**Kick-off: remote-controlled dancing toy robot**

The shops that sell our remote-controlled cars want a robot for the same shelf. Children from six up should be able to drive it over a smooth floor, make it dance to music and pose it by hand. We plan 100,000 a year.

It is a red and black figure with a big head, lit eyes, arms and boots, 300 mm high. It drives forwards and back and turns on the spot. When it dances, the body sways at least 7° and the arms swing at least 20° each way, at least 0.6 times a second. Head, arms, elbows and hands stay where a child sets them. Holding a limb or the body while it dances must not break the works.

Targets:
- Standing with its arms down: at most 220 mm wide and 140 mm deep, and 700 g with batteries.
- 0.1 m/s on fresh batteries.
- Stays up on a 10° slope, facing up or down it, with arms raised.
- 3 V from AA cells (14.5 by 50.5 mm at most); one hour of play at an average of 2.5 W.
- Obeys our existing infrared handset (38 kHz).
- EN 71-1 and EN 62115. Batteries are reached only with a tool, and the cover's fastener stays with the cover. No limb comes off under a 90 N pull.
- Survives a fall from a 0.7 m table.
- No screw heads in view from the front with the arms down.

Works cost: 9 euros at most, without the handset.

We mould and assemble plastic toys. We have no paint line, and the final assembly line fits screws and plugs but does not solder.

**Design reasoning**

## What the brief means in newtons

My mass budget is 155 g for the head, 180 g for the trunk with cells, 33 g an arm and 90 g a leg with boot: about 600 g. With the arms up, the centre of mass is about 139 mm high. On a 10° slope it moves 139 × tan 10° = 25 mm, and the cells in the back add 2 mm. The heel must therefore support the robot more than 27 mm behind the axle.

An average of 2.5 W at 3 V is 0.83 A, or 0.83 Ah in an hour. Three small motors at their 0.56 A rating would take 1.7 A, so they must normally run well below it.

## Choices that shape the robot

| Question | Taken | Alternative | Why it loses |
|---|---|---|---|
| Moving over the floor | A driven wheel in each boot | Walking legs | With 20 mm steps, 0.1 m/s needs five steps a second |
| Dancing | One motor, two cranks | A motor each for waist and shoulders | Two more motors and gearboxes against a 9 euro cost |
| Place for the cells | Across the back of the chest | In the boots | A boot has 34 mm ahead of its gearbox; a cell needs 50.5 mm |
| Shell plastic | ABS | Polystyrene | Cheaper, but brittle in a fall |
| Hip beam | Die-cast zinc | Acetal | Twists too far, see below |

## Wheels hidden in the boots

Each boot has a 130-size motor and four 3.2:1 spur stages, 105:1 in all. At 9,700 rpm the wheel turns at 92 rpm. On a 24.6 mm tyre that is π × 24.6 × 92 / 60 = 119 mm/s.

The motor's rated 0.74 mN m becomes 0.74 × 105 × 0.92⁴ = 56 mN m at the wheel. A tyre carrying half of 5.9 N, with friction of 0.8, slips at 2.36 N × 12.3 mm = 29 mN m. The floor cannot overload the drive. Three stages would give 0.38 m/s but only 19 mN m.

Rollers stand 38 mm ahead of the axle and 38 mm behind it. With the tyres stretched to 24.6 mm, they hang up to 0.45 mm clear of the floor, so nearly all the weight stays on the tyres and the robot rocks slightly.

## One crankshaft moves chest, legs and arms

The dance motor lies across the chest and turns a hexagon shaft through 210:1, at 46 rpm or 0.77 turns a second. A crank at each end has a throw of 4.2 mm, half a turn apart. Balls on the crank pins run in channels of the pelvis 29 mm from the middle, so the chest rocks by asin(4.2/29) = 8.3° each way. A link from each crank works a 10 mm lever on the shoulder shaft and swings the arm 25° each way.

A rocker between the hips passes the sway to the legs. An ankle link makes a parallelogram with each leg and keeps the sole flat.

Leaning the body takes about 0.05 N m at the waist. The crank feels 4.2/29 of that, 7 mN m. An arm held level adds 15 mN m × 4.2/10 = 6 mN m. The total is about 20 mN m, against 0.74 × 210 × 0.92⁵ = 102 mN m available. The price of one motor is that arms and body always move in one pattern.

## When a child holds on

Each shoulder ball squeezes an O-ring on its shaft from 1.5 to 1.2 mm. I expect it to slip at about 0.07 N m, well above the 0.015 N m of a level arm. Holding both arms then costs the crank 2 × 0.07 × 4.2/10 = 0.06 N m, which the motor can give. Squeezed O-rings also hold elbows and neck; the soft neck of the hand grips in the forearm.

The last dance gear is loose on a hub, and a spring presses it onto six dogs. It should ratchet at about 0.15 N m, which puts 0.15/0.007 = 21 N on the gear's teeth. That force pushes the case halves apart, so a second screw stands beside the gear.

With the boots held and the cranks level, a side push of 0.15/(0.145 × 0.2125) = 4.9 N at the crown slips the clutch. At the ends of the sway it cannot help, and the push goes straight into the crank pins: 212.5/(2 × 29) = 3.7 N on each for every newton at the crown. What the pins can bear must be worked out before release; if it is too little, the cranks need stronger pins.

## A stiff hip between soft shells

With the boots held, a 5 N push on the crown from the front puts 5 × 198 = 990 N mm on the hips, half on each side. The beam is 3 mm thick and about 12 mm high, with 17 mm free between screw and hub. In acetal it would twist about 5° a side; in zinc, less than 0.2°.

## Pieces and how they are made

At 100,000 a year, moulds pay for nearly everything. Red and black pieces are separate mouldings because we cannot paint.

| Pieces | Material | Process and what it asks |
|---|---|---|
| Head, chest, pelvis, boot, leg and arm shells, battery door, ears, gear cases, light baffle | ABS | Moulded, walls 1.4 to 2 mm, drafted; the ears and the upper arms' back halves need side cores |
| Visor, eye lens, chest window | PC | Moulded, parted along a flange |
| Gears, cranks, crank balls, arm links, rocker, clutch hub, shoulder shafts, neck post, wheels, rollers, wrist plugs | Acetal | Moulded; runs in plain greased bores |
| Hands, tyres | TPE | Moulded |
| Hip beam, ankle links | Zinc | Die-cast, with more draft than the ABS |
| Axles | Steel C10C | Cold-headed, knurled, nickel-plated |
| Crank shaft | Brass C360 | Sawn from hexagon bar |
| Cell contacts | Brass C260 | Stamped, nickel-plated |
| Springs | Spring steel | Coiled |
| Two circuit boards | FR4 | Etched and soldered before final assembly |

Motors, speaker, switch, fuse, connectors, O-rings, pins and screws are bought.

## Three volts and no soldering on the line

Two AA cells in series feed the motor bridges through a resettable 1.85 A fuse and a switch. A step-up converter makes a steady 3.3 V for the logic. The controller switches off a motor that draws over 0.7 A for half a second.

Speaker, switch, cells, eyes and motors each have leads with a plug. The wheel motors' leads run down the hollow legs, and the eye leads pass through the neck post, with slack at every pivot. The infrared receiver looks through a dark pane in the chest.

The battery door has a captive screw, waisted behind an M2.5 thread 3 mm long. Once out of its insert, the thread spins free under the door. Ribs beside the cell springs stop a cell from crushing them in a fall.

## Building it from the back forwards

Gearboxes, legs with boots, arms and head are built first. The pelvis back takes switch and speaker, then the chest back, legs, dance gearbox with arms, and head. The main board goes on next; its leads are plugged in and all is tested while the front is open. Pelvis front and chest front close it. Four screws from behind free the chest front for repair.

## Check against the brief

- **Height:** met, 125 + 61 + 52 + 62 = 300 mm.
- **Width and depth:** met, 192 and 122 mm.
- **Mass:** to be tested; estimate 600 g.
- **Speed:** met by calculation, 0.12 m/s at the motor's rating. The tyres slip at about half the rated torque, so the lighter load makes up for the cells' sag.
- **Forwards, back and turning on the spot:** met, each boot's wheel has its own motor.
- **Sway, swing and rate:** met, 0.77 times a second; play takes about 0.4 mm of the 4.2 mm throw, which leaves asin(3.8/29) = 7.5° and asin(3.8/10) = 22°. The 7° needs only 3.5 mm.
- **Poses stay put:** to be tested; friction is estimated.
- **10° slope:** to be tested; 27 of 38 mm used with arms up, and rocking back onto the heel rollers takes up to 2 mm more. Arms pointing straight back add 2 × 15 N mm / 5.9 N = 5 mm, which makes up to 34 mm. With heel rollers 32 mm behind the axle the robot could tip over there, so they stand 38 mm behind it, as far as the toe rollers stand ahead.
- **3 V, 2.5 W, one hour:** the voltage is met; draw and running time are to be tested.
- **Handset:** to be tested through the pane.
- **Standards:** tool access and captive screw are met; the rest is to be tested.
- **90 N pull:** missed when pulled sideways at the wrist, where the elbow's ABS stub would see 90 × 44 N mm / 49 mm³ = 81 MPa, about twice its strength. The ABS tenon that holds the upper arm in the shoulder is weaker still, at up to 90 × 57 N mm / 38 mm³ = 135 MPa. Tenon and stub must become one zinc die-casting, which breaks at about 280 MPa, and the elbow and shoulder halves that grip it must be moulded in glass-filled nylon. This adds a piece to each arm. Still to be worked out are the casting's way past the screw that closes the upper arm, its grip in the halves, and what its weight adds to a raised arm; those halves and the acetal shoulder shaft must then be tested with the same sideways pull. Pulls along the arm and on the legs are to be tested; the soft hands are the likely weak point along the arm.
- **Fall:** to be tested.
- **Held while dancing:** to be tested. The wheels have no clutch and rely on the current limit. As that takes half a second to act, the last gear's teeth first bear the stall, 0.17/0.008 = 21 N on a 3.8 mm face; their strength is still to be calculated, and a wider gear or a clutch fitted if it falls short.
- **No screws from the front:** met; boot screws enter from the outer sides.
- **Cost:** open, not costed; parts, moulding and assembly must be added up against the 9 euros before moulds are ordered. One dance motor, plain bores, unpainted plastic and arms without wires serve it.

Two more points: the head can nod by about a degree, and I estimate only 1 mm between hand and boot at worst. That gap stays open until it is worked out through the whole dance with moulding tolerances; if it can close, the forearms must hang further out.

The model that follows still lacks one change:

- **Arms, from shoulder to elbow:** hold up release, as an arm could break off in a child's hands.

design.py (build123d, millimetres) builds the pieces and their assembly, and ends with product, the parts list, where each made piece names the folder of its shop programs. Its other words: bodies: what moves as one, the first standing still; joins: how the copies of a body hold; joints: a tree, each at 0 in the pose drawn; stops: copies that meet at the end of a range; loops: pins that close a linkage; couples: gears, screws, belts and cables; rolls: how it runs on the floor; cables: drawn only; order: each copy with the way it comes from, and how far; show: about six seconds of the product at work; along: threaded on before the wire is fixed; yearly: how many are made in a year; spec: the ratings, loads, sizes and flows of such a product; drives: what moves each axis; tools: tool points with their payload. Part 1 of 4:

FILE: design.py
"""Remote-controlled dancing toy robot, 300 mm high. Its left side is +x; pieces of the right side are mirrored.
The infrared handset is a controller in a case of its own, and is left out."""
from collections import namedtuple
from functools import cache
from math import acos, asin, atan2, cos, degrees, hypot, pi, prod, radians, sin, sqrt, tan

from build123d import *


YEARLY = 100000
WALL, BOOT_WALL, LIMB_WALL, RIB = 2.0, 1.8, 1.5, 1.4
DRAFT, WINDOW_DRAFT, ZINC_DRAFT = 0.6, 3, 2
PLAY, CLOSE_PLAY = 0.2, 0.14  # on the diameter of moulded running fits; of the greased pivots that the body stands on
LEAD_IN = 0.3
COVE, RIB_ROOT = 0.5, 0.5  # radius of an inside corner as a share of the wall, and the radius at the root of a rib
RELIEF, LINE_WIDE, LINE_DEEP = 0.8, 1.3, 0.55  # depth of recesses; panel lines
FRONT, BACK = -1, 1

# Thread-forming screws and their bosses
Screw = namedtuple("Screw", "d length head high pilot clear bore post floor")
SMALL = Screw(2.3, 6, 4.4, 1.9, 1.8, 2.6, 4.8, 4.6, 1.4)
LARGE = Screw(2.6, 8, 4.9, 2.2, 2.0, 2.9, 5.4, 5.4, 1.6)
PIVOT = Screw(3.5, 13, 6.6, 2.9, 2.8, 3.8, 7.2, 6.05, 1.8)  # through the neck
WELL_WALL, SPIGOT, POST_PLAY = 1.2, 1.2, 0.35

# Skeleton, standing upright. Chest and pelvis are drawn about the waist, each limb about its own joint.
WAIST_Z = 125
HIP_X, HIP_Z = 32.5, -23.5
LEG_LENGTH = 37.5
ANKLE_Z = WAIST_Z + HIP_Z - LEG_LENGTH
SHOULDER_X, SHOULDER_Z = 58.5, 23.5
UPPER_ARM, ARM_SPREAD = 30, 41.5
ELBOW_X, ELBOW_Z = UPPER_ARM * sin(radians(ARM_SPREAD)), -UPPER_ARM * cos(radians(ARM_SPREAD))
WRIST_Z = -44
NECK_Z, HEAD_Z = 61, 52  # waist to neck pivot, neck pivot to the middle of the head
CRANK_POSE, HEAD_LEAN = 22, 4.6
NECK_TILT, ELBOW_BEND, WRIST_TURN = 10, 90, 90

# Skins. A row is: place along the loft, two edges on the parting plane, depth from that plane, fullness (2 is an ellipse).
Form = namedtuple("Form", "along across rows")
HEAD_ROWS = ((14, -61, 62, 59.8, 2), (26, -56.8, 58.6, 56.4, 2), (37, -49, 53.2, 50.4, 2), (47, -38.5, 46, 42.6, 2), (54, -29, 39, 34, 2))
HEAD = Form("x", "y", (*((-x, *rest) for x, *rest in HEAD_ROWS[::-1]), (0, -62.6, 63.3, 61, 2), *HEAD_ROWS))
CHEST = Form("z", "y", tuple((z, -half, half, depth, n) for z, half, depth, n in (
    (-10, 36.4, 31.4, 2.4), (-2, 38.3, 32.8, 2.4), (6, 40.5, 34.3, 2.4), (14, 42, 35.3, 2.4), (22, 42.4, 35.4, 2.4), (30, 41, 33.8, 2.4),
    (37, 37, 30.4, 2.3), (42, 31, 26.4, 2.2), (46, 24, 22, 2.1), (50.5, 14.5, 15, 2))))
FIN = Form("x", "y", ((26, 29, 41.8, 15.5, 1.8), (34, 28.4, 42.7, 15.2, 1.8), (42, 30, 43.4, 13.4, 1.8), (48, 33.7, 44, 10.5, 1.8),
                      (53, 38.2, 44.6, 6.6, 1.8), (58, 43.8, 45.2, 1.2, 1.8)))
PELVIS = Form("z", "y", tuple((z, -half, half, depth, 2.4) for z, half, depth in (
    (7, 34.2, 27.2), (-1, 35.3, 28), (-9, 34.6, 27.7), (-17, 32.4, 26.4), (-24, 30, 24.9), (-31, 27.2, 23), (-38, 24, 20.8))))
FOREARM = Form("z", "y", ((-9.5, -9.4, 9.2, 9.3, 2), (-12, -13.8, 12.2, 12.4, 2.1), (-15.5, -16.2, 14.2, 14.2, 2.2), (-20, -17.4, 15.4, 15.3, 2.3),
                          (-26, -18.2, 16, 15.9, 2.3), (-33, -18.9, 16.5, 16.3, 2.3), (-39, -19.4, 16.8, 16.6, 2.3), (-45, -19.8, 17, 16.8, 2.3)))
UPPER = Form("z", "y", tuple((z, -half, half, 7, 4.5) for z, half in ((-11, 11), (-20, 10.8), (-29, 10.4))))
BOOT = Form("z", "x", (  # the heel is long enough to stand on a slope of 10 degrees with the arms up or straight back
    (1, -43, 43, 20, 3.4), (4.5, -46, 46, 22.7, 3.4), (10, -47.5, 46.5, 23.9, 3.4), (17, -47.5, 43.6, 24.2, 3.4), (24, -45.7, 37.4, 24.2, 3.4),
    (30, -41.8, 31.4, 23.9, 3.4), (34.5, -36.6, 27.6, 23.5, 3.4), (38.5, -30.6, 25, 23.1, 3.5), (43, -25, 23.5, 22.7, 3.6), (49, -21.8, 22.3, 22, 3.6),
    (56, -20.3, 21.2, 21.1, 3.6), (62, -19.4, 20.4, 20.2, 3.6), (67, -18.5, 19.5, 19.2, 3.6), (70.5, -16, 17, 16.8, 3.6)))

# Head
CROWN_HALF, CROWN_DROP, CROWN_RADIUS = 24, 6, 68  # the sunk strip over the crown
EAR_X, EAR_Z, EAR_TILT = 47.2, 1.5, 3
EAR_NECK, EAR_FLANGE, EAR_GROOVE, EAR_SEAT, EAR_KEY = 37, 39.4, 2.2, 1.6, 4
EAR_RIM, EAR_CAP_X, EAR_CAP_Z = (42.3, 41.5, 1.4), 55.5, 7  # the stepped cap stands upright, higher than the rim
EAR_STEPS = ((29.6, 0), (28.4, 0), (28.1, 1.2), (20.6, 5.6), (19.3, 5.6), (19, 6.8), (14, 9.8), (12.8, 9.8), (12.4, 11.4), (0, 12))  # radius, height
EAR_HOLLOW = ((27.6, -1.4), (19, 3.4), (11.6, 8.8), (0, 9.8))
EAR_KNOB, EAR_KNOB_Z, EAR_KNOB_HIGH = 12, 5.6, 14.2
EAR_SEAMS = 8
VISOR_HALF, VISOR_TOP, VISOR_SIDE, VISOR_CORNERS = 39.5, 42, 35, (5, 12)
VISOR_FRAME, VISOR_SUNK, VISOR_BACK, VISOR_FLANGE = 3.2, 0.9, 3.3, 2.4
FACE_LEVEL = 48  # how far the visor's edge lies before the head's seam
EYE_X, EYE_Z, EYE_D = 18, 20.8, 30
EYE_RINGS = ((23.5, 0.8, -1), (15.5, 1.8, -2.8))  # rings in the lens: diameter, shift inward, shift upward
LENS_BACK, LENS_FLANGE = 4.6, 1.6
PINHOLE_Z, PINHOLE_D = -30, 1.8
CHIN_LINE = (46, -31, -40)  # half width, height at its ends and in the middle
CHIN_PANEL = ((13.5, -70), (13.5, -49.5, 3), (36, -43.5, 2), (39, -50), (39, -70))
HEAD_SCREWS, HEAD_JOINT_Y = ((-29, 46.5), (29, 46.5), (-27, -37), (27, -37)), -18
BAFFLE_Y, BAFFLE_SCREWS, BAFFLE_THROAT = -30, ((0, 48), (-30, -8), (30, -8)), 11
EYE_BOARD, EYE_BOARD_Y, EYE_BOARD_SCREWS = (48, 24), -25, ((0, EYE_Z - 8), (0, EYE_Z + 8))
BOARD_THICK = 1.2
NECK_D, NECK_TOP, NECK_OPENING = 27, 54.5, 30.6
NECK_COLLAR_Z = -57.4  # the head is thickened round its neck opening up to here
NECK_FLANGE, NECK_FLANGE_Z, NECK_KEY = 30.4, (45.6, 47), 4
NECK_JOURNAL, JOURNAL_END, NECK_LUG, NECK_ROOF = 6, 5.5, 3, 2.6
NECK_BOSS = {FRONT: 7.2, BACK: 9.8}  # the tubes on the pivot
NECK_WAY = (5.9, 10.8, 4.1)  # the windows that the plug of the eye leads goes through: from x, to x, half width
RING_CORD, RING_SQUEEZED = 1.5, 1.2  # O-rings that give friction

# Chest
CHEST_TOP = 49.2
SKIRT = (40, 0.4, -7.4)  # half width, height at its ends and in the middle
PANEL = ((-12.2, 41.5, 1), (12.2, 41.5, 1), (11.2, 21, 40), (7, 8.5, 2), (-7, 8.5, 2), (-11.2, 21, 40))
PANEL_FLANGE, PANEL_BACK, PANEL_LEVEL = 2, 3.3, 32
PANEL_DIMPLE = (4.8, 35.5)
FIN_SCOOP = ((37.5, 40.4, 0.8), (53.4, 42.6, 0.6), (41.4, 32.6, 1))
FIN_SCOOP_RIMS, FIN_SCOOP_FLARE = ((10.6, 6.6), (7.8, 12.4)), 45  # how far the ends of its upper and lower rim lie before the seam
STUD_X, STUD_Z, STUD_D = 23.6, 23, 10
KNOB_X, KNOB_Z, KNOB_D = 43.8, 11.3, 6.2
BREAST_LINE, BELT_TONGUE = (35, 10, 2.6), (11.5, -4.6)
CHEST_LINES = (((15, -2), (24, 0.6), (31, 4.2)), ((16, 41), (21.5, 38.8), (27, 35)), ((29.6, 31.5), (32.4, 23), (31.6, 11.5)))
SHOULDER_BOSS_D, SHOULDER_BOSS_X = 17, 44.3
CHEST_SCREWS = ((-34, 34), (34, 34), (-35, 14), (35, 14))
WAIST_PIN, WAIST_PAD, WAIST_Y = 6, 10, 28.6
BEARING_RIB, BEARING_HALF = (29, 30.4), 6.6  # inner bearing of the shoulder shaft
MAIN_BOARD, MAIN_BOARD_Y, MAIN_BOARD_Z, MAIN_BOARD_HOLE, MAIN_BOARD_CORNERS = (52, 32), -22, 21.5, (16, 10), (5, 8)

# Side-entry sockets: JST PH for motors, lamps and speaker, XH for the cells, and the lower EH for the switch.
# The cells' plug is too thick for any socket but its own
Series = namedtuple("Series", "name pitch deep back high rim")  # deep and back are from the pin row, rim is beside the outer pins
PH, XH, EH = Series("PH", 2, 6.25, 0.25, 4.8, 1.95), Series("XH", 2.5, 7.6, 0.4, 6.1, 2.45), Series("EH", 2.5, 6.7, 1.5, 4.2, 2.5)
PLUG_PROUD = 2
Socket = namedtuple("Socket", "series ways x y turn")  # the middle of the pin row and the turn on the board
SIDE_EDGE, END_EDGE = (side / 2 for side in MAIN_BOARD)
SOCKETS = {"battery": Socket(XH, 2, XH.deep - SIDE_EDGE, -7, -90), "switch": Socket(EH, 2, -9.6, EH.deep - END_EDGE, 0),
           **{name: Socket(PH, 2, x, PH.deep - END_EDGE, 0) for name, x in (("left drive", -1.2), ("right drive", 7.6), ("speaker", 16.4))},
           "dance drive": Socket(PH, 2, 7.6, END_EDGE - PH.deep, 180), "eyes": Socket(PH, 3, -8, END_EDGE - PH.deep, 180)}
EYE_SOCKET = Socket(PH, 3, 10, PH.deep - EYE_BOARD[1] / 2, 0)  # on the back of the eye board
IN_LINE = PH._replace(back=2.5)  # on a short lead of each wheel motor
IN_LINE_X = -8
RECEIVER_AT = (0.3, 7)  # on the front of the main board, behind the chest window

# Cell bay for two IEC LR6 (AA) cells, 14.5 x 50.5 at most
CELL_D, CELL_LENGTH, CELL_PITCH = 14.3, 50.3, 14.8
BAY_HALF, BAY_Z, BAY_FLOOR, BAY_RIM, BAY_WALL = 28.1, 25.3, 21, 36, 1.5
CELL_Y = BAY_FLOOR + 7.4
PLATE_X, PLATE_THICK, PLATE_WIDTH, PLATE_HIGH, PLATE_TAB = 27.5, 0.5, 11, 14.6, (3, 5.5)
TAB_HOLE, TAB_HOLE_D = ((PLATE_WIDTH - PLATE_TAB[0]) / 2, 1.6 - PLATE_TAB[1]), 1.2
BRIDGE_TAB, BRIDGE_BEND = (4, 2.4), 0.25  # width and reach of the tab that is folded over under the bay's floor, and its inner radius
CELL_SPRING = dict(wire=0.5, outer=4.8, active_coils=4, free_length=8, fitted_length=2 * PLATE_X - CELL_LENGTH)
CRADLE_X, CRADLE_TOP, CELL_STOP_X = 14, CELL_Y - 2.4, 23.9
PLATE_SUNK = 0.8  # behind its rails: a cell's plus nub (1 high at least) reaches the plate, the flat end of a reversed cell does not
DOOR_THICK, DOOR_SCREW_X, DOOR_TONGUE, DOOR_BOSS = 1.6, 33.4, (3.4, 8), 7
HOOD_X = -BEARING_RIB[1] - 0.5  # its core passes the bearing rib
DOOR_THREAD, DOOR_PITCH, DOOR_INSERT = 2.5, 0.45, (3.5, 4)  # the heat-set insert is drawn at its hole's size; its knurl melts into the wall
DOOR_SCREW, DOOR_CUP = (8, 3), 3.4  # length and thread of the waisted screw: its thread leaves the insert and spins free in the cup under the tapped door
DOOR_SEAT = BAY_RIM - DOOR_CUP
FUSE_BODY, FUSE_PITCH, FUSE_LEG, FUSE_LEGS = (8.9, 12, 3), 5.1, 0.5, (7.4, 2.4)

# Pelvis
PELVIS_TOP, PELVIS_DIP = 4.4, -1
PELVIS_BOTTOM = (27, -33.8, -36.4)
CROTCH = ((16, -34), (11.5, -38), (4.6, -43), (0, -44.2))
BELLY_X, BELLY_Z, BELLY_Y, BELLY_FACING = 14, -17.5, -24.7, (0.27, -1, -0.2)
BELLY_BUTTON = ((0, 0.5), (1.4, 0.5), (2.5, 1.7), (3.7, 1.7), (4.9, 0.6), (7.6, 0.1), (9, -1.7), (0, -1.7))  # radius, height
BELLY_BAND, FLANK_LINE = (21, -26.6, -29), ((26.4, -6), (25.4, -14), (23.4, -22.5))
BEAM_SCREWS, PELVIS_SCREWS = ((-10, -31), (10, -31)), ((-29, -8.5), (29, -8.5))
BEAM_HALF, TRACK_X, SHOE_D, SHOE_WIDE = 1.5, 29, 7, 3.8
KEEL_Z = (-40.4, -36.4)  # the beam's keel lies between two ribs in the lobe, which keep it from pitching
SPEAKER_D, SPEAKER_Z, SPEAKER_Y, SPEAKER_DEEP, SPEAKER_TURN = 26, -17, 17.5, 5.5, -50
SPEAKER_TAGS = ((-2.5, 9.6), (2.5, 9.6))
SWITCH_X, SWITCH_Z, SWITCH_Y = 19, -15.1, 15.8
SWITCH_BODY, SWITCH_THROW, SWITCH_PITCH, SWITCH_KNOB = (6.8, 6.4, 12.8), 2.2, 4.7, 9  # SS-12D10

# Legs and boots
HIP_BALL = 21
HIP_JOURNAL, HIP_EYE, HIP_HUB = 7.2, 11, 6.8  # the beam's hub reaches so far to each side, and runs on a journal of each leg half
LEG_PROFILE = ((8.5, -17), (7.7, -17.4), (7.7, -18.6), (10.3, -21), (10.3, -22.4), (8.4, -24.8), (0, -25.6))
LEG_D, TONGUE_WIDE, TONGUE_Y, TRUNNION = 17, 11.5, 6.9, 5
TONGUE_PAD = (6, -30, -26.8)  # width, bottom and top
LINK_X, LINK_Z, LINK_Y = -9, -5.5, (-1.7, -5.1)  # the ankle link's pins, from hip and ankle, and its faces
LINK_WIDE, LINK_EYE, LINK_PIN, LINK_FOOT_PIN = 6, 7.6, 4.2, 3.4
# The sway rocker stands midway between the hips. Chest and legs each fork one of its knuckles, halfway from their own pivot, so that
# the legs swing as the chest does and each boot gives way to the hand that hangs beside it
FORK_Y, FORK_TINE, FORK_PAST, KNUCKLE, ROCKER_PIN = (1.8, 5.4), 2.2, 1.3, 4.2, 4.6
FORK_X, FORK_MIDDLE, FORK_Z = HIP_X / 2, sum(FORK_Y) / 2, HIP_Z / 2
SOLE_Z, BOOT_TOP = 1.8, 69.3
CHEEK_R, CHEEK_Z, CHEEK_GAP = 16, 60.6, 7.5
ANKLE_RIB = (7.2, 9.2)
BUMP_Z, BUMP_D, BUMP_X = 26, 13, 27
BOOT_SCREWS, BOOT_JOINT_X = ((-28, 18), (21, 18), (14.5, 50.5)), -9
WHEEL_D, WHEEL_WIDE, WHEEL_X, RIM_D, TYRE_BORE = 24, 10, -1, 20, 19.3  # the tyre grows to 24.6 on its rim, and runs 1 mm clear of the motor
WHEEL_WEB = 1.6
ROLLER_D, ROLLER_WIDE, ROLLER_Y, ROLLER_PIN = 8, 4, (-38, 38), 28
ROLLER_LIFT = 0.15  # the rollers only steady the robot; its weight is on the tyres

# Arms
BALL_D, COLLAR_WIDE, COLLAR_END = 28, 22.4, 12
SHAFT_D, SHAFT_BORE, SHAFT_STEP = 10, 4.8, 12.4
THRUST_X, THRUST_CONE = SHOULDER_BOSS_X - WALL - 0.8, 0.16  # face of the collar behind the chest's wall
# Along the shaft from the middle of the ball: its flange, the O-ring that the ball squeezes on it, and the outer bearing.
# The ring is the arm's clutch: it slips at about 0.07 N m either way, and has no stop
CLUTCH_D, CLUTCH_X, CLUTCH_RING_X, OUTER_BEARING = 13.6, (-9.9, -8), (-7.9, -6), (-1.6, 0.2)
ARM_SWING = {1: (-165, 157), -1: (-175, 167)}  # until the fingers meet the ear
ARM_END, ARM_SCREW, ARM_TENON = 27.2, 16.4, 7.4  # along the upper arm
TENON_HALF, TENON_WIDE = 1.9, 7.8
ELBOW_D, ELBOW_SCREW = 19.4, 3.1
STUB = ((8, -5.6), (10, -3.6), (6, -0.9))  # journal, flange and O-ring seat: diameter, end
STUB_ROOT, STUB_BORE, STUB_TAB = -10.2, 3.2, (3.8, 5.9)  # width and reach of the two stop tabs
STUB_BLOCK, BLOCK_PLAY = STUB[0][0] / 2 + 0.5, 0.08  # the stub grows from a block that reaches so far up and into the front half
ELBOW_NECK, ELBOW_FOOT = (8, 6), (-11.6, -13.2)
COLLAR_D, COLLAR_Z, FOREARM_SCREW = 18.6, -7.7, -34
FOREARM_PLATE = (7, -41, -21)  # half width, bottom and top
HAND_D, HAND_Z, HAND_NECK, HAND_FLANGE, FINGER_D = 31.6, -42.8, 24, 26.6, 6.2
HAND_TOP, WRIST_PLUG, TAB_WIDE = WRIST_Z + 3.2, (21, 23, 5), 4  # plug, head and length, and its stop tab
FINGERS = ((-11, ((-1, -51), (-4.6, -60), (-10.4, -66.6))), (-3.8, ((-0.6, -55.5), (-4.2, -65.4), (-11.2, -72.4))),
           (3.8, ((0, -55.5), (0.3, -66.4), (-4.2, -74.8))), (11, ((0, -51), (0.5, -63.6), (-3, -71))))  # y, and x, z of root, knuckle and tip

# Gearboxes: shafts along x, one above the other, the output lowest
MODULE, PINION_TEETH, WHEEL_TEETH = 0.5, 10, 32
CRANK_MODULE, CRANK_TEETH = 0.7, 20
SHIFT, BACKLASH = 0.35, 0.2  # in modules
CENTRES = MODULE * (PINION_TEETH + WHEEL_TEETH) / 2
STAGE = WHEEL_TEETH / PINION_TEETH
FACE, LAST_FACE, CRANK_FACE, LAYER, FIRST_LAYER = 1.4, 3.8, 6.1, 1.8, 17.4
WEB_SUNK, WEB_RING = 0.4, (2.4, 6.4)  # the web of a wheel is sunk between two radii
PIN_D, PIN_END, END_PLAY, SHORT_PIN, LONG_PIN, AXLE_LENGTH = 2, 19.6, 0.5, 14, 22, 28
PRESS_BORE, RUN_BORE, THRUST = PIN_D - 0.06, PIN_D + 0.1, 0.15
AXLE_CHAMFER, AXLE_KNURLS = 0.3, ((8, 14.4), (16, 25.4))
AXLE_COLLAR = (3.2, 14.8, 15.6)  # diameter and faces; gear and wheel are pressed up to it
CASE_X, CASE_Y, CASE_WALL, CASE_TOP = 19.2, 11.7, 1.4, 9.2
CASE_ROUND, CASE_CORNER = (1 + COVE) * CASE_WALL, 2.4  # outside radii round the floor and between the walls
SUMP_X, SUMP_Z = (-4.8, 9.6), -9.3
MOTOR_FACE, MOTOR_CAN, MOTOR_BOSSES, MOTOR_TAGS, TAG_Z = 7.5, (20.1, 15.1, 25), (6.15, 10), (-4, 4), -22.8  # size 130
EAR_LUG, EAR_SOCKET = 8.4, 6  # the dance case hangs on two lugs: width, and depth of the socket that takes the chest's post
CASE_SCREW, CASE_EARS, CASE_PEG = (-13, 8.8), ((-23.5, 35), (23.5, 35)), (-6, 15)
LUG_WIDE, CASE_LUG = 6.8, (10, 32.8, 5.6)  # the lug for a drive case's second screw: x, z and its depth in the front half
SUMP_LUG = (12.4, -8.8, 3.4)  # that of the dance case holds it shut where the last gears push its halves apart
HEX_AF, HEX_LENGTH, HEX_BORE = 3, 43, 2.94
CRANK_THROW, CRANK_PIN, CRANK_JOURNAL, CRANK_HUB = 4.2, 4, 5.4, 6  # the ball sits on the pin, the arm link on the journal
CRANK_X = (16.4, 19.4, 22.3, 25.8, 31.5)  # ends of hub, web, journal and pin
# Overload clutch: the crank gear is loose on a hub, and a spring presses it on the hub's dogs. With 23 N on flanks of 40 degrees it
# ratchets at 0.15 N m, half the motor's stall; the gear's teeth then bear 26 MPa
DOGS, DOG_HIGH, DOG_TOP, DOG_SLOPE, DOG_RADII = 6, 0.7, 0.6, 40, (3.4, 5.3)
CRANK_GEAR_X, CRANK_PINION_END = 6.3, -0.4  # the gear's face on the dogs; the pinion is long enough for it to lift
SLEEVE_D, SLEEVE_FLANGE, SLEEVE_GRIP, CLUTCH_WASHER = 6, (11, 1.3), 8, (6, 8, 0.5)
SLEEVE_LENGTH = CRANK_GEAR_X + CRANK_X[0]  # hub and crank are pressed up to each other
SLEEVE_RIM = (7, 0.8)  # diameter and height of the sleeve's end, staked hot over the washer: the hub alone bears the spring
WASHER_X = SLEEVE_RIM[1] - CRANK_X[0]
SPRING_SEAT = WASHER_X + CLUTCH_WASHER[2]
CLUTCH_SPRING = dict(wire=0.8, outer=8, active_coils=5, free_length=25, fitted_length=CRANK_GEAR_X - CRANK_FACE - SPRING_SEAT)
LEVER, LEVER_X, ARM_LINK_X = 10, (25.2, 28.8), (22.6, 24.9)
ARM_LINK = round(sqrt(SHOULDER_Z ** 2 - LEVER ** 2), 1)


# ---------------------------------------------------------------- shapes that many pieces use

def spot(axis, u, v, w):
    """The point at w along an axis; u and v are the other two coordinates, in the order x, y, z."""
    return Vector({"x": (w, u, v), "y": (u, w, v), "z": (u, v, w)}[axis])


def station(axis, w):
    """The sketch plane across an axis, at w."""
    return {"x": Plane.YZ.offset(w), "y": Plane.XZ.offset(-w), "z": Plane.XY.offset(w)}[axis]


def polygon(*corners):
    """A profile through corners (u, v) or (u, v, radius)."""
    face = Face(Wire.make_polygon([c[:2] for c in corners]))
    for corner in (c for c in corners if len(c) > 2):
        face = face.fillet_2d(corner[2], [face.vertices().sort_by_distance(corner[:2])[0]])
    return face


def rectangle(u0, u1, v0, v1, radius=0):
    return polygon(*((u, v, radius)[:3 if radius else 2] for u, v in ((u0, v0), (u1, v0), (u1, v1), (u0, v1))))


def disc(u, v, d):
    return Face(Wire.make_circle(d / 2, Plane((u, v, 0))))


def strap(a, b, width):
    """A profile with round ends from point a to point b."""
    with BuildSketch() as sketch:
        SlotCenterPoint(((a[0] + b[0]) / 2, (a[1] + b[1]) / 2), b, width)
    return sketch.face()


def bow(half, ends, middle, close):
    """A profile with a bowed edge, closed by a straight one at height close."""
    return Face(Wire([arc((-half, ends), (0, middle), (half, ends)).edge(),
                      *Wire.make_polygon([(half, ends), (half, close), (-half, close), (-half, ends)], close=False).edges()]))


def arc(a, via, b):
    return Wire([Edge.make_three_point_arc(a, via, b)])


def grown(profile, by):
    return Face(profile.outer_wire().offset_2d(by, kind=Kind.INTERSECTION))


def slab(axis, profile, start, end, draft=0):
    """A profile extruded along an axis. With draft it narrows toward its end."""
    base = station(axis, start) * profile
    if not draft:
        return Solid.extrude(base, spot(axis, 0, 0, end - start))
    top = station(axis, end) * grown(profile, -abs(end - start) * tan(radians(draft)))
    return Solid.make_loft([base.outer_wire(), top.outer_wire()], ruled=True)


def rod(axis, u, v, start, end, d, draft=0):
    """A round pin or hole, d across at its start. With draft it narrows toward its end."""
    base, length = Plane(spot(axis, u, v, start), z_dir=spot(axis, 0, 0, end - start)), abs(end - start)
    return Solid.make_cone(d / 2, d / 2 - length * tan(radians(draft)), length, base) if draft else Solid.make_cylinder(d / 2, length, base)


def block(x0, x1, y0, y1, z0, z1):
    return Solid.make_box(abs(x1 - x0), abs(y1 - y0), abs(z1 - z0), Plane((min(x0, x1), min(y0, y1), min(z0, z1))))


def ball(d, at=(0, 0, 0), poles=(1, 0, 0)):
    return Solid.make_sphere(d / 2, Plane(at, z_dir=poles))


def turned(*profile):
    """A body of revolution about z, through (radius, z) or (radius, z, fillet)."""
    return Solid.revolve(Plane.XZ * polygon(*profile), 360, Axis.Z)


def turned_x(*profile):
    """A body of revolution about x, through (radius, x)."""
    return Rot(0, 90, 0) * turned(*profile)


def lead_in(d, mouth, way):
    """What the chamfer takes from a bore along z; way points into the bore."""
    return turned((0, mouth), (d / 2 + LEAD_IN, mouth), (d / 2 - LEAD_IN, mouth + way * 2 * LEAD_IN), (0, mouth + way * 2 * LEAD_IN))


def half_space(side, axis="y", at=0):
    return slab(axis, rectangle(-150, 150, -150, 150), at, at + side * 150)


def round_end(body, axis, side, radius):
    """A body with the edges of one end face rounded."""
    return body.fillet(radius, body.faces().sort_by(axis)[-(side > 0)].edges())


def off_seam(edges, axis):
    """Of a half shell's edges, those that do not lie in its parting plane."""
    return edges.filter_by(lambda edge: abs(edge.center().dot(axis.direction)) > 1)


def both(shape):
    """A feature and its mirror image across the robot's middle."""
    return [shape, shape.mirror(Plane.YZ)]


@cache
def skin(form, side, inset=0):
    """Half of a lofted body, on one side of its parting plane; inset moves its surface inward."""
    sections = []
    for k, (w, low, high, depth, n) in enumerate(form.rows):
        before, after = form.rows[max(k - 1, 0)], form.rows[min(k + 1, len(form.rows) - 1)]
        shift = [inset * hypot(1, (after[i] - before[i]) / (after[0] - before[0])) for i in (1, 2, 3)]
        low, high, depth = low + shift[0], high - shift[1], depth - shift[2]
        if min(high - low, depth) < 1:
            continue
        wide = next(a for a in "xyz" if a not in form[:2])
        along, across, out = spot(form.along, 0, 0, 1), spot(wide, 0, 0, 1), spot(form.across, 0, 0, side)
        lean, points = tan(radians(DRAFT)) * depth, []
        for t in (i * pi / 12 for i in range(13)):
            full = (abs(cos(t)) ** n + abs(sin(t)) ** n) ** (-1 / n)
            u, v = cos(t) * full, round(sin(t) * full, 9)
            points.append(along * w + across * ((low + high) / 2 + u * ((high - low) / 2 - lean * v)) + out * (depth * v))
        tangents = [(out * (way * depth) - across * lean) * (pi / 12) for way in (1, -1)]
        sections.append(Wire([Edge.make_spline(points, tangents, parameters=list(range(13)), scale=False), Edge.make_line(points[-1], points[0])]))
    faces = Solid.make_loft(sections).faces()
    parting = min(faces, key=lambda f: f.bounding_box().size.dot(spot(form.across, 0, 0, 1)))
    return Solid(Shell([Face(f.outer_wire()) if f is parting else f for f in faces])).fix()


def patch(form, side, profile, inset, level, draft=DRAFT):
    """What lies under a skin within a profile. The profile is true at the depth level, and has draft."""
    return skin(form, side, inset) & slab(form.across, grown(profile, level * tan(radians(draft))), 0, side * level * 1.35, draft)


def sunk(form, side, profile, depth=RELIEF):
    """What a recess takes out of a skin."""
    return slab(form.across, profile, side * 4, side * 70, -DRAFT) - skin(form, side, depth)


def panel_line(form, side, curve, inset=0):
    """What a V-shaped line takes out of a skin; the curve is drawn on the parting plane."""
    surface = max(skin(form, side, inset).faces(), key=lambda face: face.area)
    out, count, sections = spot(form.across, 0, 0, side), max(8, round(curve.length / 2.5)), []
    for t in (k / count for k in range(count + (not curve.is_closed))):
        place, heading = (spot(form.across, v.X, v.Y, 0) for v in (curve @ t, curve % t))
        at, normal = surface.find_intersection_points(Axis(place + out * 90, -out))[0]
        flank = (heading - out * (heading.dot(normal) / out.dot(normal))).cross(normal).normalized() * LINE_WIDE
        sections.append((at - normal * LINE_DEEP, at + normal * LINE_DEEP + flank, at + normal * LINE_DEEP - flank))
    rails = [Edge.make_spline(list(points), periodic=curve.is_closed, parameters=list(range(count + 1))) for points in zip(*sections)]
    ends = [] if curve.is_closed else [Face(Wire.make_polygon(sections[k])) for k in (0, -1)]
    return Solid(Shell([*(Face.make_surface_from_curves(rails[k - 1], rails[k]) for k in range(3)), *ends])).fix()


def post(axis, u, v, face, root, screw):
    """A boss with the pilot hole of a screw, from its face to its root in a wall."""
    return rod(axis, u, v, face, root, screw.post, -DRAFT) - rod(axis, u, v, face, root, screw.pilot, DRAFT)


def well(axis, u, v, foot, root, screw):
    """The boss that takes a screw's head, from its foot to its root in a wall."""
    return rod(axis, u, v, foot, root, screw.bore + 2 * WELL_WALL, -DRAFT)


def well_bore(axis, u, v, foot, root, screw):
    """What is hollow in a well: the socket that centres the post, the hole for the shank and the room for the head."""
    way = 1 if root > foot else -1
    face = foot + way * SPIGOT
    head = rod(axis, u, v, face + way * screw.floor, root, screw.bore, -DRAFT)
    return head + rod(axis, u, v, foot, root, screw.clear) + rod(axis, u, v, face, foot, screw.post + 0.15, -3)


def within(body, *features):
    """Ribs and bosses, cut off where they run into a wall."""
    return [solid for feature in features for solid in (feature & body).solids()]


def lip(form, start, end, side, near=0.9, far=1.9):
    """A band that follows the rim of a shell, between two depths under its skin."""
    outer, inner = (min(skin(form, side, inset).faces(), key=lambda f: f.bounding_box().size.dot(spot(form.across, 0, 0, 1)))
                    for inset in (near, far))
    return [Solid.extrude(band.translate(spot(form.across, 0, 0, start)), spot(form.across, 0, 0, end - start)) for band in (outer - inner).faces()]


def mirrored(piece):
    with BuildPart() as part:
        add(mirror(piece, Plane.YZ, mode=Mode.PRIVATE))
    return part.part


# ---------------------------------------------------------------- head

EAR_PLACE = Pos(EAR_X, 0, EAR_Z) * Rot(0, 90 + EAR_TILT, 0)  # the left ear's z points outward, its x down
EAR_CAP = EAR_PLACE.inverse() * Pos(EAR_CAP_X, 0, EAR_CAP_Z) * Rot(0, 90, 0)


def head_body(side, inset=0):
    """Half of the head between the ears, with the strip over the crown sunk."""
    seat = min(inset, EAR_SEAT)
    top, bottom = (EAR_X - seat + (z - EAR_Z) * tan(radians(EAR_TILT)) for z in (80, -80))
    between_ears = slab("y", polygon((-bottom, -80), (bottom, -80), (top, 80), (-top, 80)), 0, side * 70, 0.55)
    crown = slab("y", rectangle(-CROWN_HALF - inset, CROWN_HALF + inset, 40, 80), -side, side * 70,
                 -DRAFT) - ball(2 * (CROWN_RADIUS - inset), (0, 0, -CROWN_DROP))
    return (skin(HEAD, side, inset) & between_ears) - crown


def head_openings():
    """The holes for ears and neck, half in each shell."""
    ear = EAR_PLACE * (rod("z", 0, 0, -4, 3, 2 * EAR_NECK + PLAY) + block(-EAR_NECK - 1.8, 0, -EAR_KEY / 2 - 0.1, EAR_KEY / 2 + 0.1, -2.3, 3))
    return [*both(ear), rod("z", 0, 0, -70, -HEAD_Z - 5.5, NECK_OPENING)]


def visor_outline(grow=0):
    face = bow(VISOR_HALF, VISOR_SIDE, VISOR_TOP, 0)
    for radius, height in zip(VISOR_CORNERS, (0, VISOR_SIDE)):
        face = face.fillet_2d(radius, [v for v in face.vertices() if abs(v.Y - height) < 0.01])
    return grown(face, grow) if grow else face


def eyes(grow=0):
    return [disc(s * EYE_X, EYE_Z, EYE_D + 2 * grow) for s in (-1, 1)]


def neck_boss(side):
    """A tube on the neck's axis, tied to the shell by a cross of ribs; the lower rib rides on the post and takes a push from before or behind.
    The front tube ends in the journal, which is screwed home in the back one and so sets the O-ring's squeeze."""
    face, root = (-NECK_LUG / 2, -45) if side == FRONT else (NECK_LUG / 2 + RING_SQUEEZED, 45)
    saddle, start = NECK_TOP - NECK_Z + 0.15 - HEAD_Z, face + side * 0.2
    ribs = [slab("y", rectangle(-0.9, 0.9, -70, -HEAD_Z), side * 16.5, root, -DRAFT),
            slab("y", rectangle(-0.8, 0.8, saddle, -HEAD_Z), start, side * 17),
            slab("y", rectangle(-0.6, 0.6, -HEAD_Z, 16 - HEAD_Z), start, root, -DRAFT),
            slab("y", rectangle(-32, 32, -HEAD_Z - 0.6, 0.6 - HEAD_Z), start, root, -DRAFT)]
    tube = rod("y", 0, -HEAD_Z, face, root, NECK_BOSS[side], -DRAFT).fuse(*ribs)
    if side == BACK:
        return tube - rod("y", 0, -HEAD_Z, JOURNAL_END, face, NECK_JOURNAL + PLAY, -DRAFT)
    pilot = rod("y", 0, -HEAD_Z, JOURNAL_END, 2, PIVOT.clear, DRAFT) + rod("y", 0, -HEAD_Z, 2, -29, PIVOT.pilot, DRAFT)
    return tube + rod("y", 0, -HEAD_Z, face, JOURNAL_END, NECK_JOURNAL, DRAFT) - pilot


def neck_collar(side):
    return slab("y", rectangle(-26, 26, -70, NECK_COLLAR_Z), 0 if side == FRONT else 1.5, side * 26, -DRAFT) - rod("z", 0, 0, -70, -HEAD_Z, NECK_OPENING)


def head_wells():
    return [*((x, z, HEAD_JOINT_Y, LARGE) for x, z in HEAD_SCREWS), (0, -HEAD_Z, JOURNAL_END - SPIGOT, PIVOT)]


def head_lip(side, start, end, near, far, more=0):
    """The step along the seam, between the ears and beside the crown."""
    between = block(-42 - more, 42 + more, -5, 5, -80, 80) - block(more - CROWN_HALF - 3, CROWN_HALF + 3 - more, -5, 5, 0, 80)
    return lip(HEAD, start, end, side, near, far)[0].intersect(between).solids()


def visor_window():
    return patch(HEAD, FRONT, visor_outline(), -0.5, FACE_LEVEL, WINDOW_DRAFT)


@cache
def make_head_front():
    half, ends, middle = CHIN_LINE
    with BuildPart() as part:
        add(head_body(FRONT))
        add(panel_line(HEAD, FRONT, visor_outline(VISOR_FRAME).outer_wire()), mode=Mode.SUBTRACT)
        add(panel_line(HEAD, FRONT, arc((-half, ends), (0, middle), (half, ends))), mode=Mode.SUBTRACT)
        add(both(sunk(HEAD, FRONT, polygon(*CHIN_PANEL))), mode=Mode.SUBTRACT)
        add(head_body(FRONT, WALL), mode=Mode.SUBTRACT)
        add(head_lip(FRONT, 0, 1.2, 1.05, 1.95))
        add(head_openings(), mode=Mode.SUBTRACT)
        add(within(head_body(FRONT, WALL / 2) + block(-9, 9, 0, 9, -HEAD_Z - 6, -HEAD_Z + 6),
                   *(post("y", x, z, HEAD_JOINT_Y + SPIGOT, -65, LARGE) for x, z in HEAD_SCREWS),
                   *(post("y", x, z, BAFFLE_Y, -65, LARGE) for x, z in BAFFLE_SCREWS),
                   neck_boss(FRONT), neck_collar(FRONT)))
        add(visor_window() & half_space(FRONT, at=BAFFLE_Y - 1), mode=Mode.SUBTRACT)
        add(rod("y", 0, PINHOLE_Z, -48, -58, PINHOLE_D, -DRAFT), mode=Mode.SUBTRACT)
    return part.part


@cache
def make_head_back():
    with BuildPart() as part:
        add(head_body(BACK))
        add(head_body(BACK, WALL), mode=Mode.SUBTRACT)
        add(head_lip(BACK, -1, 1.4, 0.95, 2.6, PLAY), mode=Mode.SUBTRACT)
        add(head_openings(), mode=Mode.SUBTRACT)
        add(within(head_body(BACK, WALL / 2) + half_space(FRONT), *(well("y", x, z, HEAD_JOINT_Y, 65, LARGE) for x, z in HEAD_SCREWS),
                   neck_boss(BACK), neck_collar(BACK)))
        add([well_bore("y", x, z, foot, 65, screw) for x, z, foot, screw in head_wells()], mode=Mode.SUBTRACT)
    return part.part


def ear_dome(radius, height, steps):
    """An oblique skirt from a circle on the ear's rim up to the cap, and the cap on it."""
    skirt = Solid.make_loft([Wire.make_circle(radius, Plane.XY.offset(height)),
                             EAR_CAP * Wire.make_circle(steps[0][0], Plane.XY.offset(steps[0][1]))])
    return skirt + EAR_CAP * turned((0, steps[0][1]), *steps)


def ear_hollow(more=0):
    inside, height = EAR_NECK - 1.9 + more, 1.4 + more
    knob = turned((0, 7), (3.9 + more, 7), (3.1 + more, EAR_KNOB_HIGH - 2.2 + more), (0, EAR_KNOB_HIGH - 2.1 + more))
    dome = ear_dome(inside, height, [(r + more * bool(r), h + more) for r, h in EAR_HOLLOW])
    return turned((0, -6), (inside + 0.2, -6), (inside, height), (0, height)) + dome + EAR_CAP * Pos(-EAR_KNOB_Z, 0, 0) * knob


def ear_seam(angle):
    """What a V-shaped line takes out of the skirt, from the rim up to the cap."""
    out, across, up = Vector(cos(angle), sin(angle)), Vector(-sin(angle), cos(angle)), Vector(0, 0, LINE_DEEP)
    low, high = out * EAR_RIM[1] + (0, 0, EAR_RIM[2]), (EAR_CAP * Pos(out * EAR_STEPS[0][0])).position
    ends = (low + (high - low) * share for share in (0.06, 0.94))
    return Solid.make_loft([Wire.make_polygon([p - up, p + up + across * LINE_WIDE, p + up - across * LINE_WIDE]) for p in ends], ruled=True)


@cache
def make_ear():
    foot, (rim, shoulder, high), knob = -EAR_GROOVE - RIB, EAR_RIM, EAR_KNOB / 2
    with BuildPart() as part:
        with BuildSketch(Plane.XZ):
            Polygon((0, foot), (EAR_FLANGE, foot), (EAR_FLANGE, -EAR_GROOVE), (EAR_NECK, -EAR_GROOVE), (EAR_NECK, 0), (rim, 0), (rim, high / 2),
                    (shoulder, high), (0, high), align=None)
        revolve()
        add(ear_dome(shoulder, high, EAR_STEPS))
        add(EAR_CAP * Pos(-EAR_KNOB_Z, 0, 0) * turned((0, 9), (knob + 0.3, 9), (knob - 0.8, EAR_KNOB_HIGH - 0.2, 2), (0, EAR_KNOB_HIGH)))
        add(block(-EAR_NECK - 1.6, -EAR_NECK + 0.5, -EAR_KEY / 2, EAR_KEY / 2, -EAR_GROOVE, 0))  # key
        add([ear_hollow(), *(ear_seam((k + 0.5) * 2 * pi / EAR_SEAMS) for k in range(EAR_SEAMS))], mode=Mode.SUBTRACT)
        with Locations(EAR_CAP.position + (0, 0, 2)), PolarLocations(24.4, 24):  # the ring of small holes
            Cone(0.55, 0.85, 16, mode=Mode.SUBTRACT)
    return part.part


@cache
def make_visor():
    with BuildPart() as part:
        add(patch(HEAD, FRONT, visor_outline(VISOR_FLANGE), WALL + 0.05, FACE_LEVEL))
        add(patch(HEAD, FRONT, rectangle(-3, 3, -VISOR_FLANGE - 1.5, 0), WALL + 0.1, FACE_LEVEL))  # the tab that it is gated on
        add(patch(HEAD, FRONT, visor_outline(-0.15), VISOR_SUNK, FACE_LEVEL, WINDOW_DRAFT))
        add(skin(HEAD, FRONT, VISOR_BACK), mode=Mode.SUBTRACT)
        add([patch(HEAD, FRONT, eye, 0.5, FACE_LEVEL) for eye in eyes(0.1)], mode=Mode.SUBTRACT)
    return part.part


@cache
def make_eye_lens():
    with BuildPart() as part:
        add(patch(HEAD, FRONT, strap((-EYE_X, EYE_Z), (EYE_X, EYE_Z), EYE_D + 2 * LENS_FLANGE), VISOR_BACK + 0.05, FACE_LEVEL))
        add([patch(HEAD, FRONT, eye, VISOR_SUNK - 0.1, FACE_LEVEL) for eye in eyes()])
        for d, inward, up in EYE_RINGS:
            add(both(panel_line(HEAD, FRONT, disc(EYE_X - inward, EYE_Z + up, d).outer_wire(), VISOR_SUNK - 0.1)), mode=Mode.SUBTRACT)
        add(skin(HEAD, FRONT, LENS_BACK), mode=Mode.SUBTRACT)
        add([patch(HEAD, FRONT, eye, 2.9, FACE_LEVEL) for eye in eyes(-1.4)], mode=Mode.SUBTRACT)
    return part.part


@cache
def make_light_baffle():
    with BuildPart() as part:
        with BuildSketch(station("y", BAFFLE_Y)):
            add(strap((-EYE_X, EYE_Z), (EYE_X, EYE_Z), EYE_D + 5.6))
            for x, z in BAFFLE_SCREWS:  # arms, widest at the root
                root, across = Vector(x * 0.6, EYE_Z), Vector(z - EYE_Z, -x * 0.4).normalized()
                corners = (root - across * 14, root + across * 14, Vector(x, z) + across * 3.9, Vector(x, z) - across * 3.9)
                add([polygon(*((c.X, c.Y) for c in corners)), disc(x, z, 8)])
        extrude(amount=-LARGE.floor, taper=2)
        cups = [rod("y", s * EYE_X, EYE_Z, BAFFLE_Y, -62, EYE_D + 3.8, 1) - rod("y", s * EYE_X, EYE_Z, BAFFLE_Y, -62, EYE_D - 0.6, -1)
                for s in (-1, 1)]
        add(within(skin(HEAD, FRONT, LENS_BACK + 0.03), *cups))
        roots = part.edges(Select.LAST).filter_by(GeomType.CIRCLE).filter_by_position(Axis.Y, BAFFLE_Y - 0.01, BAFFLE_Y + 0.01)
        fillet(roots, COVE * LARGE.floor)
        add([rod("y", x, z, EYE_BOARD_Y, BAFFLE_Y + 1, SMALL.post, -1) for x, z in EYE_BOARD_SCREWS])
        add([rod("y", x, z, EYE_BOARD_Y, -31, SMALL.pilot, DRAFT) for x, z in EYE_BOARD_SCREWS], mode=Mode.SUBTRACT)
        add([rod("y", x, z, -20, -31, LARGE.clear) for x, z in BAFFLE_SCREWS], mode=Mode.SUBTRACT)
        add([rod("y", s * EYE_X, EYE_Z, -20, -31, BAFFLE_THROAT) for s in (-1, 1)], mode=Mode.SUBTRACT)
    return part.part


def eye_board_corners():
    x, y = (side / 2 for side in EYE_BOARD)
    return [(-x, 2 - y), (2 - x, -y), (x - 2, -y), (x, 2 - y), (x, y - 2), (x - 2, y), (2 - x, y), (-x, y - 2)]


@cache
def make_eye_board():
    with BuildPart() as part:
        with BuildSketch():
            Polygon(*eye_board_corners(), align=None)
            with Locations([(x, z - EYE_Z) for x, z in EYE_BOARD_SCREWS]):
                Circle(SMALL.clear / 2, mode=Mode.SUBTRACT)
        extrude(amount=BOARD_THICK)
    return part.part


@cache
def make_neck_post():
    low, high = (z - NECK_Z for z in NECK_FLANGE_Z)
    top, r = NECK_TOP - NECK_Z, NECK_D / 2
    with BuildPart() as part:
        with BuildSketch(Plane.XZ):
            Polygon((r - 1.8, low), (NECK_FLANGE / 2, low), (NECK_FLANGE / 2, high), (r, high), (r - 0.1, top), (0, top), (0, top - NECK_ROOF),
                    (r - 1.9, top - NECK_ROOF), align=None)
        revolve()
        add(block(r, NECK_FLANGE / 2 + 1.4, -NECK_KEY / 2, NECK_KEY / 2, low, high))  # key
        with BuildSketch(Plane.XZ):  # the eye that the head tilts on
            Circle(5.4)
            Polygon((-5.8, top), (5.8, top), (5.3, 1), (-5.3, 1), align=None)
            Circle((NECK_JOURNAL + PLAY) / 2, mode=Mode.SUBTRACT)
        eye = extrude(amount=NECK_LUG, both=True, mode=Mode.PRIVATE)
        add(eye & slab("z", rectangle(-8, 8, -NECK_LUG / 2 - 0.05, NECK_LUG / 2 + 0.05), top, 6, DRAFT))
        add(both(slab("z", rectangle(*NECK_WAY[:2], -NECK_WAY[2], NECK_WAY[2], 0.5), top + 1, top - NECK_ROOF - 1)), mode=Mode.SUBTRACT)
    return part.part


# ---------------------------------------------------------------- chest

def bowed(half, ends, middle):
    """The circle whose lowest part is the given bow."""
    radius = (half ** 2 + (ends - middle) ** 2) / (2 * (ends - middle))
    return disc(0, middle + radius, 2 * radius)


@cache
def chest_body(side, inset=0):
    """Half of the chest with its fins and shoulder bosses; an inset body is open below."""
    top = rectangle(-70, 70, -20, CHEST_TOP - inset)
    outline = top if inset else (top & bowed(*SKIRT)).face()
    r, end = SHOULDER_BOSS_D / 2 - inset, SHOULDER_BOSS_X - inset
    boss = (Pos(0, 0, SHOULDER_Z) * turned_x((0, 34), (r, 34), (r, end - 0.6), (0, end + 0.3))) & half_space(side)
    fin = skin(FIN, side, inset * 0.85) & slab("y", rectangle(0, 52.5, 10, 60), 0, side * 20, 3) if inset else skin(FIN, side)
    return (skin(CHEST, side, inset) & slab("y", outline, 0, side * 45, DRAFT)).fuse(*both(fin), *both(boss))


def chest_openings():
    """The half bores for the neck post and the shoulder shafts."""
    roof = slab("x", polygon((-15, 0), (15, 0), (15, CHEST_TOP), (0, CHEST_TOP + 1), (-15, CHEST_TOP)), -15, 15)
    return [rod("z", 0, 0, NECK_FLANGE_Z[0], NECK_TOP, NECK_D + PLAY) & roof,
            *both(rod("x", 0, SHOULDER_Z, BEARING_RIB[0] - 0.4, 50, SHAFT_D + PLAY))]


def chest_fittings(side):
    """What both halves have inside: the waist pin, the groove for the neck post, the shoulder shafts' inner bearings."""
    low, high = NECK_FLANGE_Z
    face = side * (WAIST_Y + 0.15)
    waist = rod("y", 0, 0, face, side * 40, WAIST_PAD - 1.4, -DRAFT) + rod("y", 0, 0, face, side * (WAIST_Y - 3.6), WAIST_PIN, DRAFT)
    shelf = slab("y", rectangle(-30, 30, low - 0.2 - RIB, low - 0.2), 0, side * 30, -DRAFT) - rod("z", 0, 0, 40, 50, NECK_D - 2)
    key = slab("y", rectangle(NECK_FLANGE / 2 + 0.3, 25, low - 0.5, high + 1), side * (NECK_KEY / 2 + 0.1), side * 15, -DRAFT)
    ribs = both(slab("y", rectangle(*BEARING_RIB, SHOULDER_Z - BEARING_HALF, SHOULDER_Z + BEARING_HALF), 0, side * 35, -DRAFT))
    return [waist - rod("y", 0, 0, side * 24, side * 40, WAIST_PIN - 2.6, DRAFT), shelf, key, *ribs]


def chest_window_hole():
    return patch(CHEST, FRONT, polygon(*PANEL), -0.5, PANEL_LEVEL, WINDOW_DRAFT) & half_space(FRONT, at=-20)


def knobs(side):
    return both(ball(KNOB_D, (KNOB_X, 0, KNOB_Z)) & half_space(side))


def fin_scoop():
    """The recess in a fin. Its upper and lower walls flare, so that the rim is blunt where the fin falls away."""
    scoop, flare = sunk(FIN, FRONT, polygon(*FIN_SCOOP), LINE_DEEP), radians(FIN_SCOOP_FLARE)
    for corners, depths, up in zip((FIN_SCOOP[:2], FIN_SCOOP[1:]), FIN_SCOOP_RIMS, (1, -1)):
        start, end = (Vector(x, -depth, z) for (x, z, _), depth in zip(corners, depths))
        scoop = scoop.split(Plane(start, z_dir=(end - start).cross(Vector(0, -cos(flare), up * sin(flare)))))
    return scoop

@cache
def make_chest_front():
    half, ends, middle = BREAST_LINE
    wide, low = BELT_TONGUE
    with BuildPart() as part:
        add(chest_body(FRONT))
        add([*knobs(FRONT), *both(ball(STUD_D + 4, (STUD_X - 1.7, -26.6, STUD_Z), (0, 0, 1)))])
        add(panel_line(CHEST, FRONT, arc((-half, ends), (0, middle), (half, ends))), mode=Mode.SUBTRACT)
        add(panel_line(CHEST, FRONT, arc((-wide, middle - 1.4), (0, low), (wide, middle - 1.4))), mode=Mode.SUBTRACT)
        for line in CHEST_LINES:
            add(both(panel_line(CHEST, FRONT, arc(*line))), mode=Mode.SUBTRACT)
        add(both(fin_scoop()), mode=Mode.SUBTRACT)
        add(both(rod("y", STUD_X, STUD_Z, -32.6, -40, 1.6, -3)), mode=Mode.SUBTRACT)
        add(chest_body(FRONT, WALL), mode=Mode.SUBTRACT)
        add(within(chest_body(FRONT, WALL / 2) + half_space(BACK), *chest_fittings(FRONT),
                   *(post("y", x, z, SPIGOT, -40, LARGE) for x, z in CHEST_SCREWS)))
        add([chest_window_hole(), *chest_openings()], mode=Mode.SUBTRACT)
    return part.part


def bay_outline(grow=0, radius=0):
    return rectangle(-BAY_HALF - grow, BAY_HALF + grow, BAY_Z - CELL_PITCH - grow, BAY_Z + CELL_PITCH + grow, radius)


def bay_trough(wall=0):
    """The room for the cells, or that with a wall round it; the floor's long edges are round."""
    trough = slab("y", bay_outline(wall), BAY_FLOOR - wall, 45, -DRAFT)
    return trough.fillet(COVE * BAY_WALL + wall, trough.faces().sort_by(Axis.Y)[0].edges().sort_by(SortBy.LENGTH)[-2:])


def door_hood(inset=0):
    """The hood that the door's tongue slides under; it is hollow from the inside."""
    reach, wide = DOOR_TONGUE
    half = wide / 2 + 0.2 + RIB - inset
    hood = slab("y", rectangle(HOOD_X - reach - RIB + inset, HOOD_X + (0.1 if inset else 2), BAY_Z - half, BAY_Z + half),
                BAY_RIM + DOOR_THICK + PLAY + RIB - inset, 16, -DRAFT)
    return hood if inset else hood - block(HOOD_X, 0, BAY_RIM, 45, 0, 50)


@cache
def chest_back_body(inset=0):
    """The chest's back half with the cell bay; an inset body ends at the bay's floor."""
    share = inset / WALL
    bay = slab("y", bay_outline(BAY_WALL * (1 - share), 1 if inset else 2), BAY_FLOOR - 0.3 if inset else BAY_RIM, 0, -DRAFT)
    body = chest_body(BACK, inset) + bay
    if inset:
        body -= bay_trough(BAY_WALL * share)
    return body


def plate_slots(x_way):
    """The slots at one end of the bay that take the contact plates, and the windows in front of them."""
    spans = [(BAY_Z + s * CELL_PITCH / 2, PLATE_WIDTH) for s in (-1, 1)] if x_way > 0 else [(BAY_Z, PLATE_WIDTH + CELL_PITCH)]
    slots = [slab("y", rectangle(x_way * (PLATE_X - 0.05), x_way * (BAY_HALF - 0.05), z - w / 2 - 0.1, z + w / 2 + 0.1), BAY_FLOOR, 31, -DRAFT)
             for z, w in spans]
    return slots + [slab("y", rectangle(x_way * 25, x_way * PLATE_X, z - w / 2 + 1.2, z + w / 2 - 1.2), BAY_FLOOR, 31, -DRAFT) for z, w in spans]


CELL_Z = {s: BAY_Z + s * CELL_PITCH / 2 for s in (1, -1)}  # the upper cell's plus points to +x, the lower one's to -x
TAB_Z = [BAY_Z + s * (CELL_PITCH + PLATE_WIDTH - PLATE_TAB[0]) / 2 for s in (-1, 1)]


@cache
def make_chest_back():
    room = chest_back_body(WALL).solid()
    under_bay = room.edges().sort_by_distance((0, BAY_RIM, BAY_Z - CELL_PITCH))[0]
    with BuildPart() as part:
        add(chest_back_body())
        add([*knobs(BACK), door_hood(), slab("y", strap((BAY_HALF + 2, BAY_Z), (DOOR_SCREW_X, BAY_Z), DOOR_BOSS), DOOR_SEAT, 18, -DRAFT)])
        add([room.fillet(COVE * WALL, [under_bay]), door_hood(RIB)], mode=Mode.SUBTRACT)
        add(within(chest_back_body(WALL / 2), *chest_fittings(BACK), *(well("y", x, z, 0, 40, LARGE) for x, z in CHEST_SCREWS),
                   *(post("y", x, z, CASE_WALL, 30, LARGE) for x, z in CASE_EARS),
                   rod("y", *CASE_PEG, CASE_Y, 30, 4.4, -DRAFT) + rod("y", *CASE_PEG, CASE_Y, CASE_Y - 1.6, 2.8)))
        fillet(part.edges().sort_by_distance((0, NECK_FLANGE / 2 + 3, NECK_FLANGE_Z[0]))[0], RIB_ROOT)  # over the neck's shelf
        add(bay_trough(), mode=Mode.SUBTRACT)
        for way in (-1, 1):  # rails for the contact plates
            add(slab("y", rectangle(way * (PLATE_X - PLATE_SUNK), way * (BAY_HALF + 0.6), BAY_Z - CELL_PITCH - 0.6, BAY_Z + CELL_PITCH + 0.6),
                     BAY_FLOOR - 0.5, 30, DRAFT))
            add(plate_slots(way), mode=Mode.SUBTRACT)
        cradle = slab("y", rectangle(CRADLE_X - 0.6, CRADLE_X + 0.6, BAY_Z - CELL_PITCH - 0.6, BAY_Z + CELL_PITCH + 0.6), CRADLE_TOP, BAY_FLOOR - 0.5,
                      -DRAFT)
        add(both(cradle.cut(*(rod("x", CELL_Y, z, 0, PLATE_X, CELL_PITCH - 0.3) for z in CELL_Z.values()))))
        add([slab("y", rectangle(-s * CELL_STOP_X, -s * (PLATE_X - 0.4), z + way * 3.8, z + way * 5), CELL_Y + 1.6, BAY_FLOOR - 0.5, -DRAFT)
             for s, z in CELL_Z.items() for way in (-1, 1)])  # stops beside each spring: a knock cannot crush it
        add([block(PLATE_X - 0.05, BAY_HALF, 18, BAY_FLOOR + 0.1, z - PLATE_TAB[0] / 2 - 0.1, z + PLATE_TAB[0] / 2 + 0.1) for z in TAB_Z],
            mode=Mode.SUBTRACT)
        add(block(0.05 - PLATE_X, -BAY_HALF, 18, BAY_FLOOR + 0.1, BAY_Z - BRIDGE_TAB[0] / 2 - 0.1, BAY_Z + BRIDGE_TAB[0] / 2 + 0.1), mode=Mode.SUBTRACT)
        add([rod("y", DOOR_SCREW_X, BAY_Z, DOOR_SEAT, DOOR_SEAT - DOOR_INSERT[1], DOOR_INSERT[0]),
             rod("y", DOOR_SCREW_X, BAY_Z, DOOR_SEAT, DOOR_SEAT - DOOR_INSERT[1] - 3, DOOR_THREAD + 0.4, DRAFT)], mode=Mode.SUBTRACT)
        add([*(well_bore("y", x, z, 0, 40, LARGE) for x, z in CHEST_SCREWS), *chest_openings()], mode=Mode.SUBTRACT)
    return part.part


@cache
def make_chest_window():
    with BuildPart() as part:
        add(patch(CHEST, FRONT, (grown(polygon(*PANEL), PANEL_FLANGE) & rectangle(-20, 20, 0, 42.4)).face(), WALL + 0.06, PANEL_LEVEL))
        add(patch(CHEST, FRONT, grown(polygon(*PANEL), -0.12), 0.3, PANEL_LEVEL, WINDOW_DRAFT))
        add([skin(CHEST, FRONT, PANEL_BACK), *both(sunk(CHEST, FRONT, disc(*PANEL_DIMPLE, 2)))], mode=Mode.SUBTRACT)
    return part.part


@cache
def make_battery_door():
    reach, wide = DOOR_TONGUE
    with BuildPart() as part:
        with BuildSketch(Plane.XZ):
            RectangleRounded(2 * (BAY_HALF + BAY_WALL), 2 * (CELL_PITCH + BAY_WALL), 2)
            add([strap((BAY_HALF, 0), (DOOR_SCREW_X, 0), DOOR_BOSS), rectangle(HOOD_X - reach + PLAY, 0, -wide / 2, wide / 2, 1)])
            with Locations((DOOR_SCREW_X, 0)):
                Circle(DOOR_THREAD / 2, mode=Mode.SUBTRACT)
        extrude(amount=-DOOR_THICK)
        add(rod("y", DOOR_SCREW_X, 0, 0, -DOOR_CUP, DOOR_BOSS - 1, DRAFT) - rod("y", DOOR_SCREW_X, 0, 0, -DOOR_CUP, DOOR_THREAD + 0.4, -DRAFT))
        add(block(-18, 18, -2.4, 0, -0.55, 0.55))  # keeps the cells apart
        with Locations((14, DOOR_THICK, 0)), Locations([(3 * k, 0, 0) for k in range(4)]):  # thumb grip
            Box(1.2, 1, 12)
    return part.part


@cache
def make_cell_terminal():
    with BuildPart() as part:
        with BuildSketch():
            add(polygon(*terminal_corners()))
            with Locations(TAB_HOLE):
                Circle(TAB_HOLE_D / 2, mode=Mode.SUBTRACT)
        extrude(amount=PLATE_THICK)
    return part.part


def terminal_corners():
    half, (wide, long) = PLATE_WIDTH / 2, PLATE_TAB
    return [(-half, 0, 0.5), (half - wide, 0, 0.3), (half - wide, -long, 1), (half, -long, 1), (half, PLATE_HIGH, 1), (-half, PLATE_HIGH, 1)]
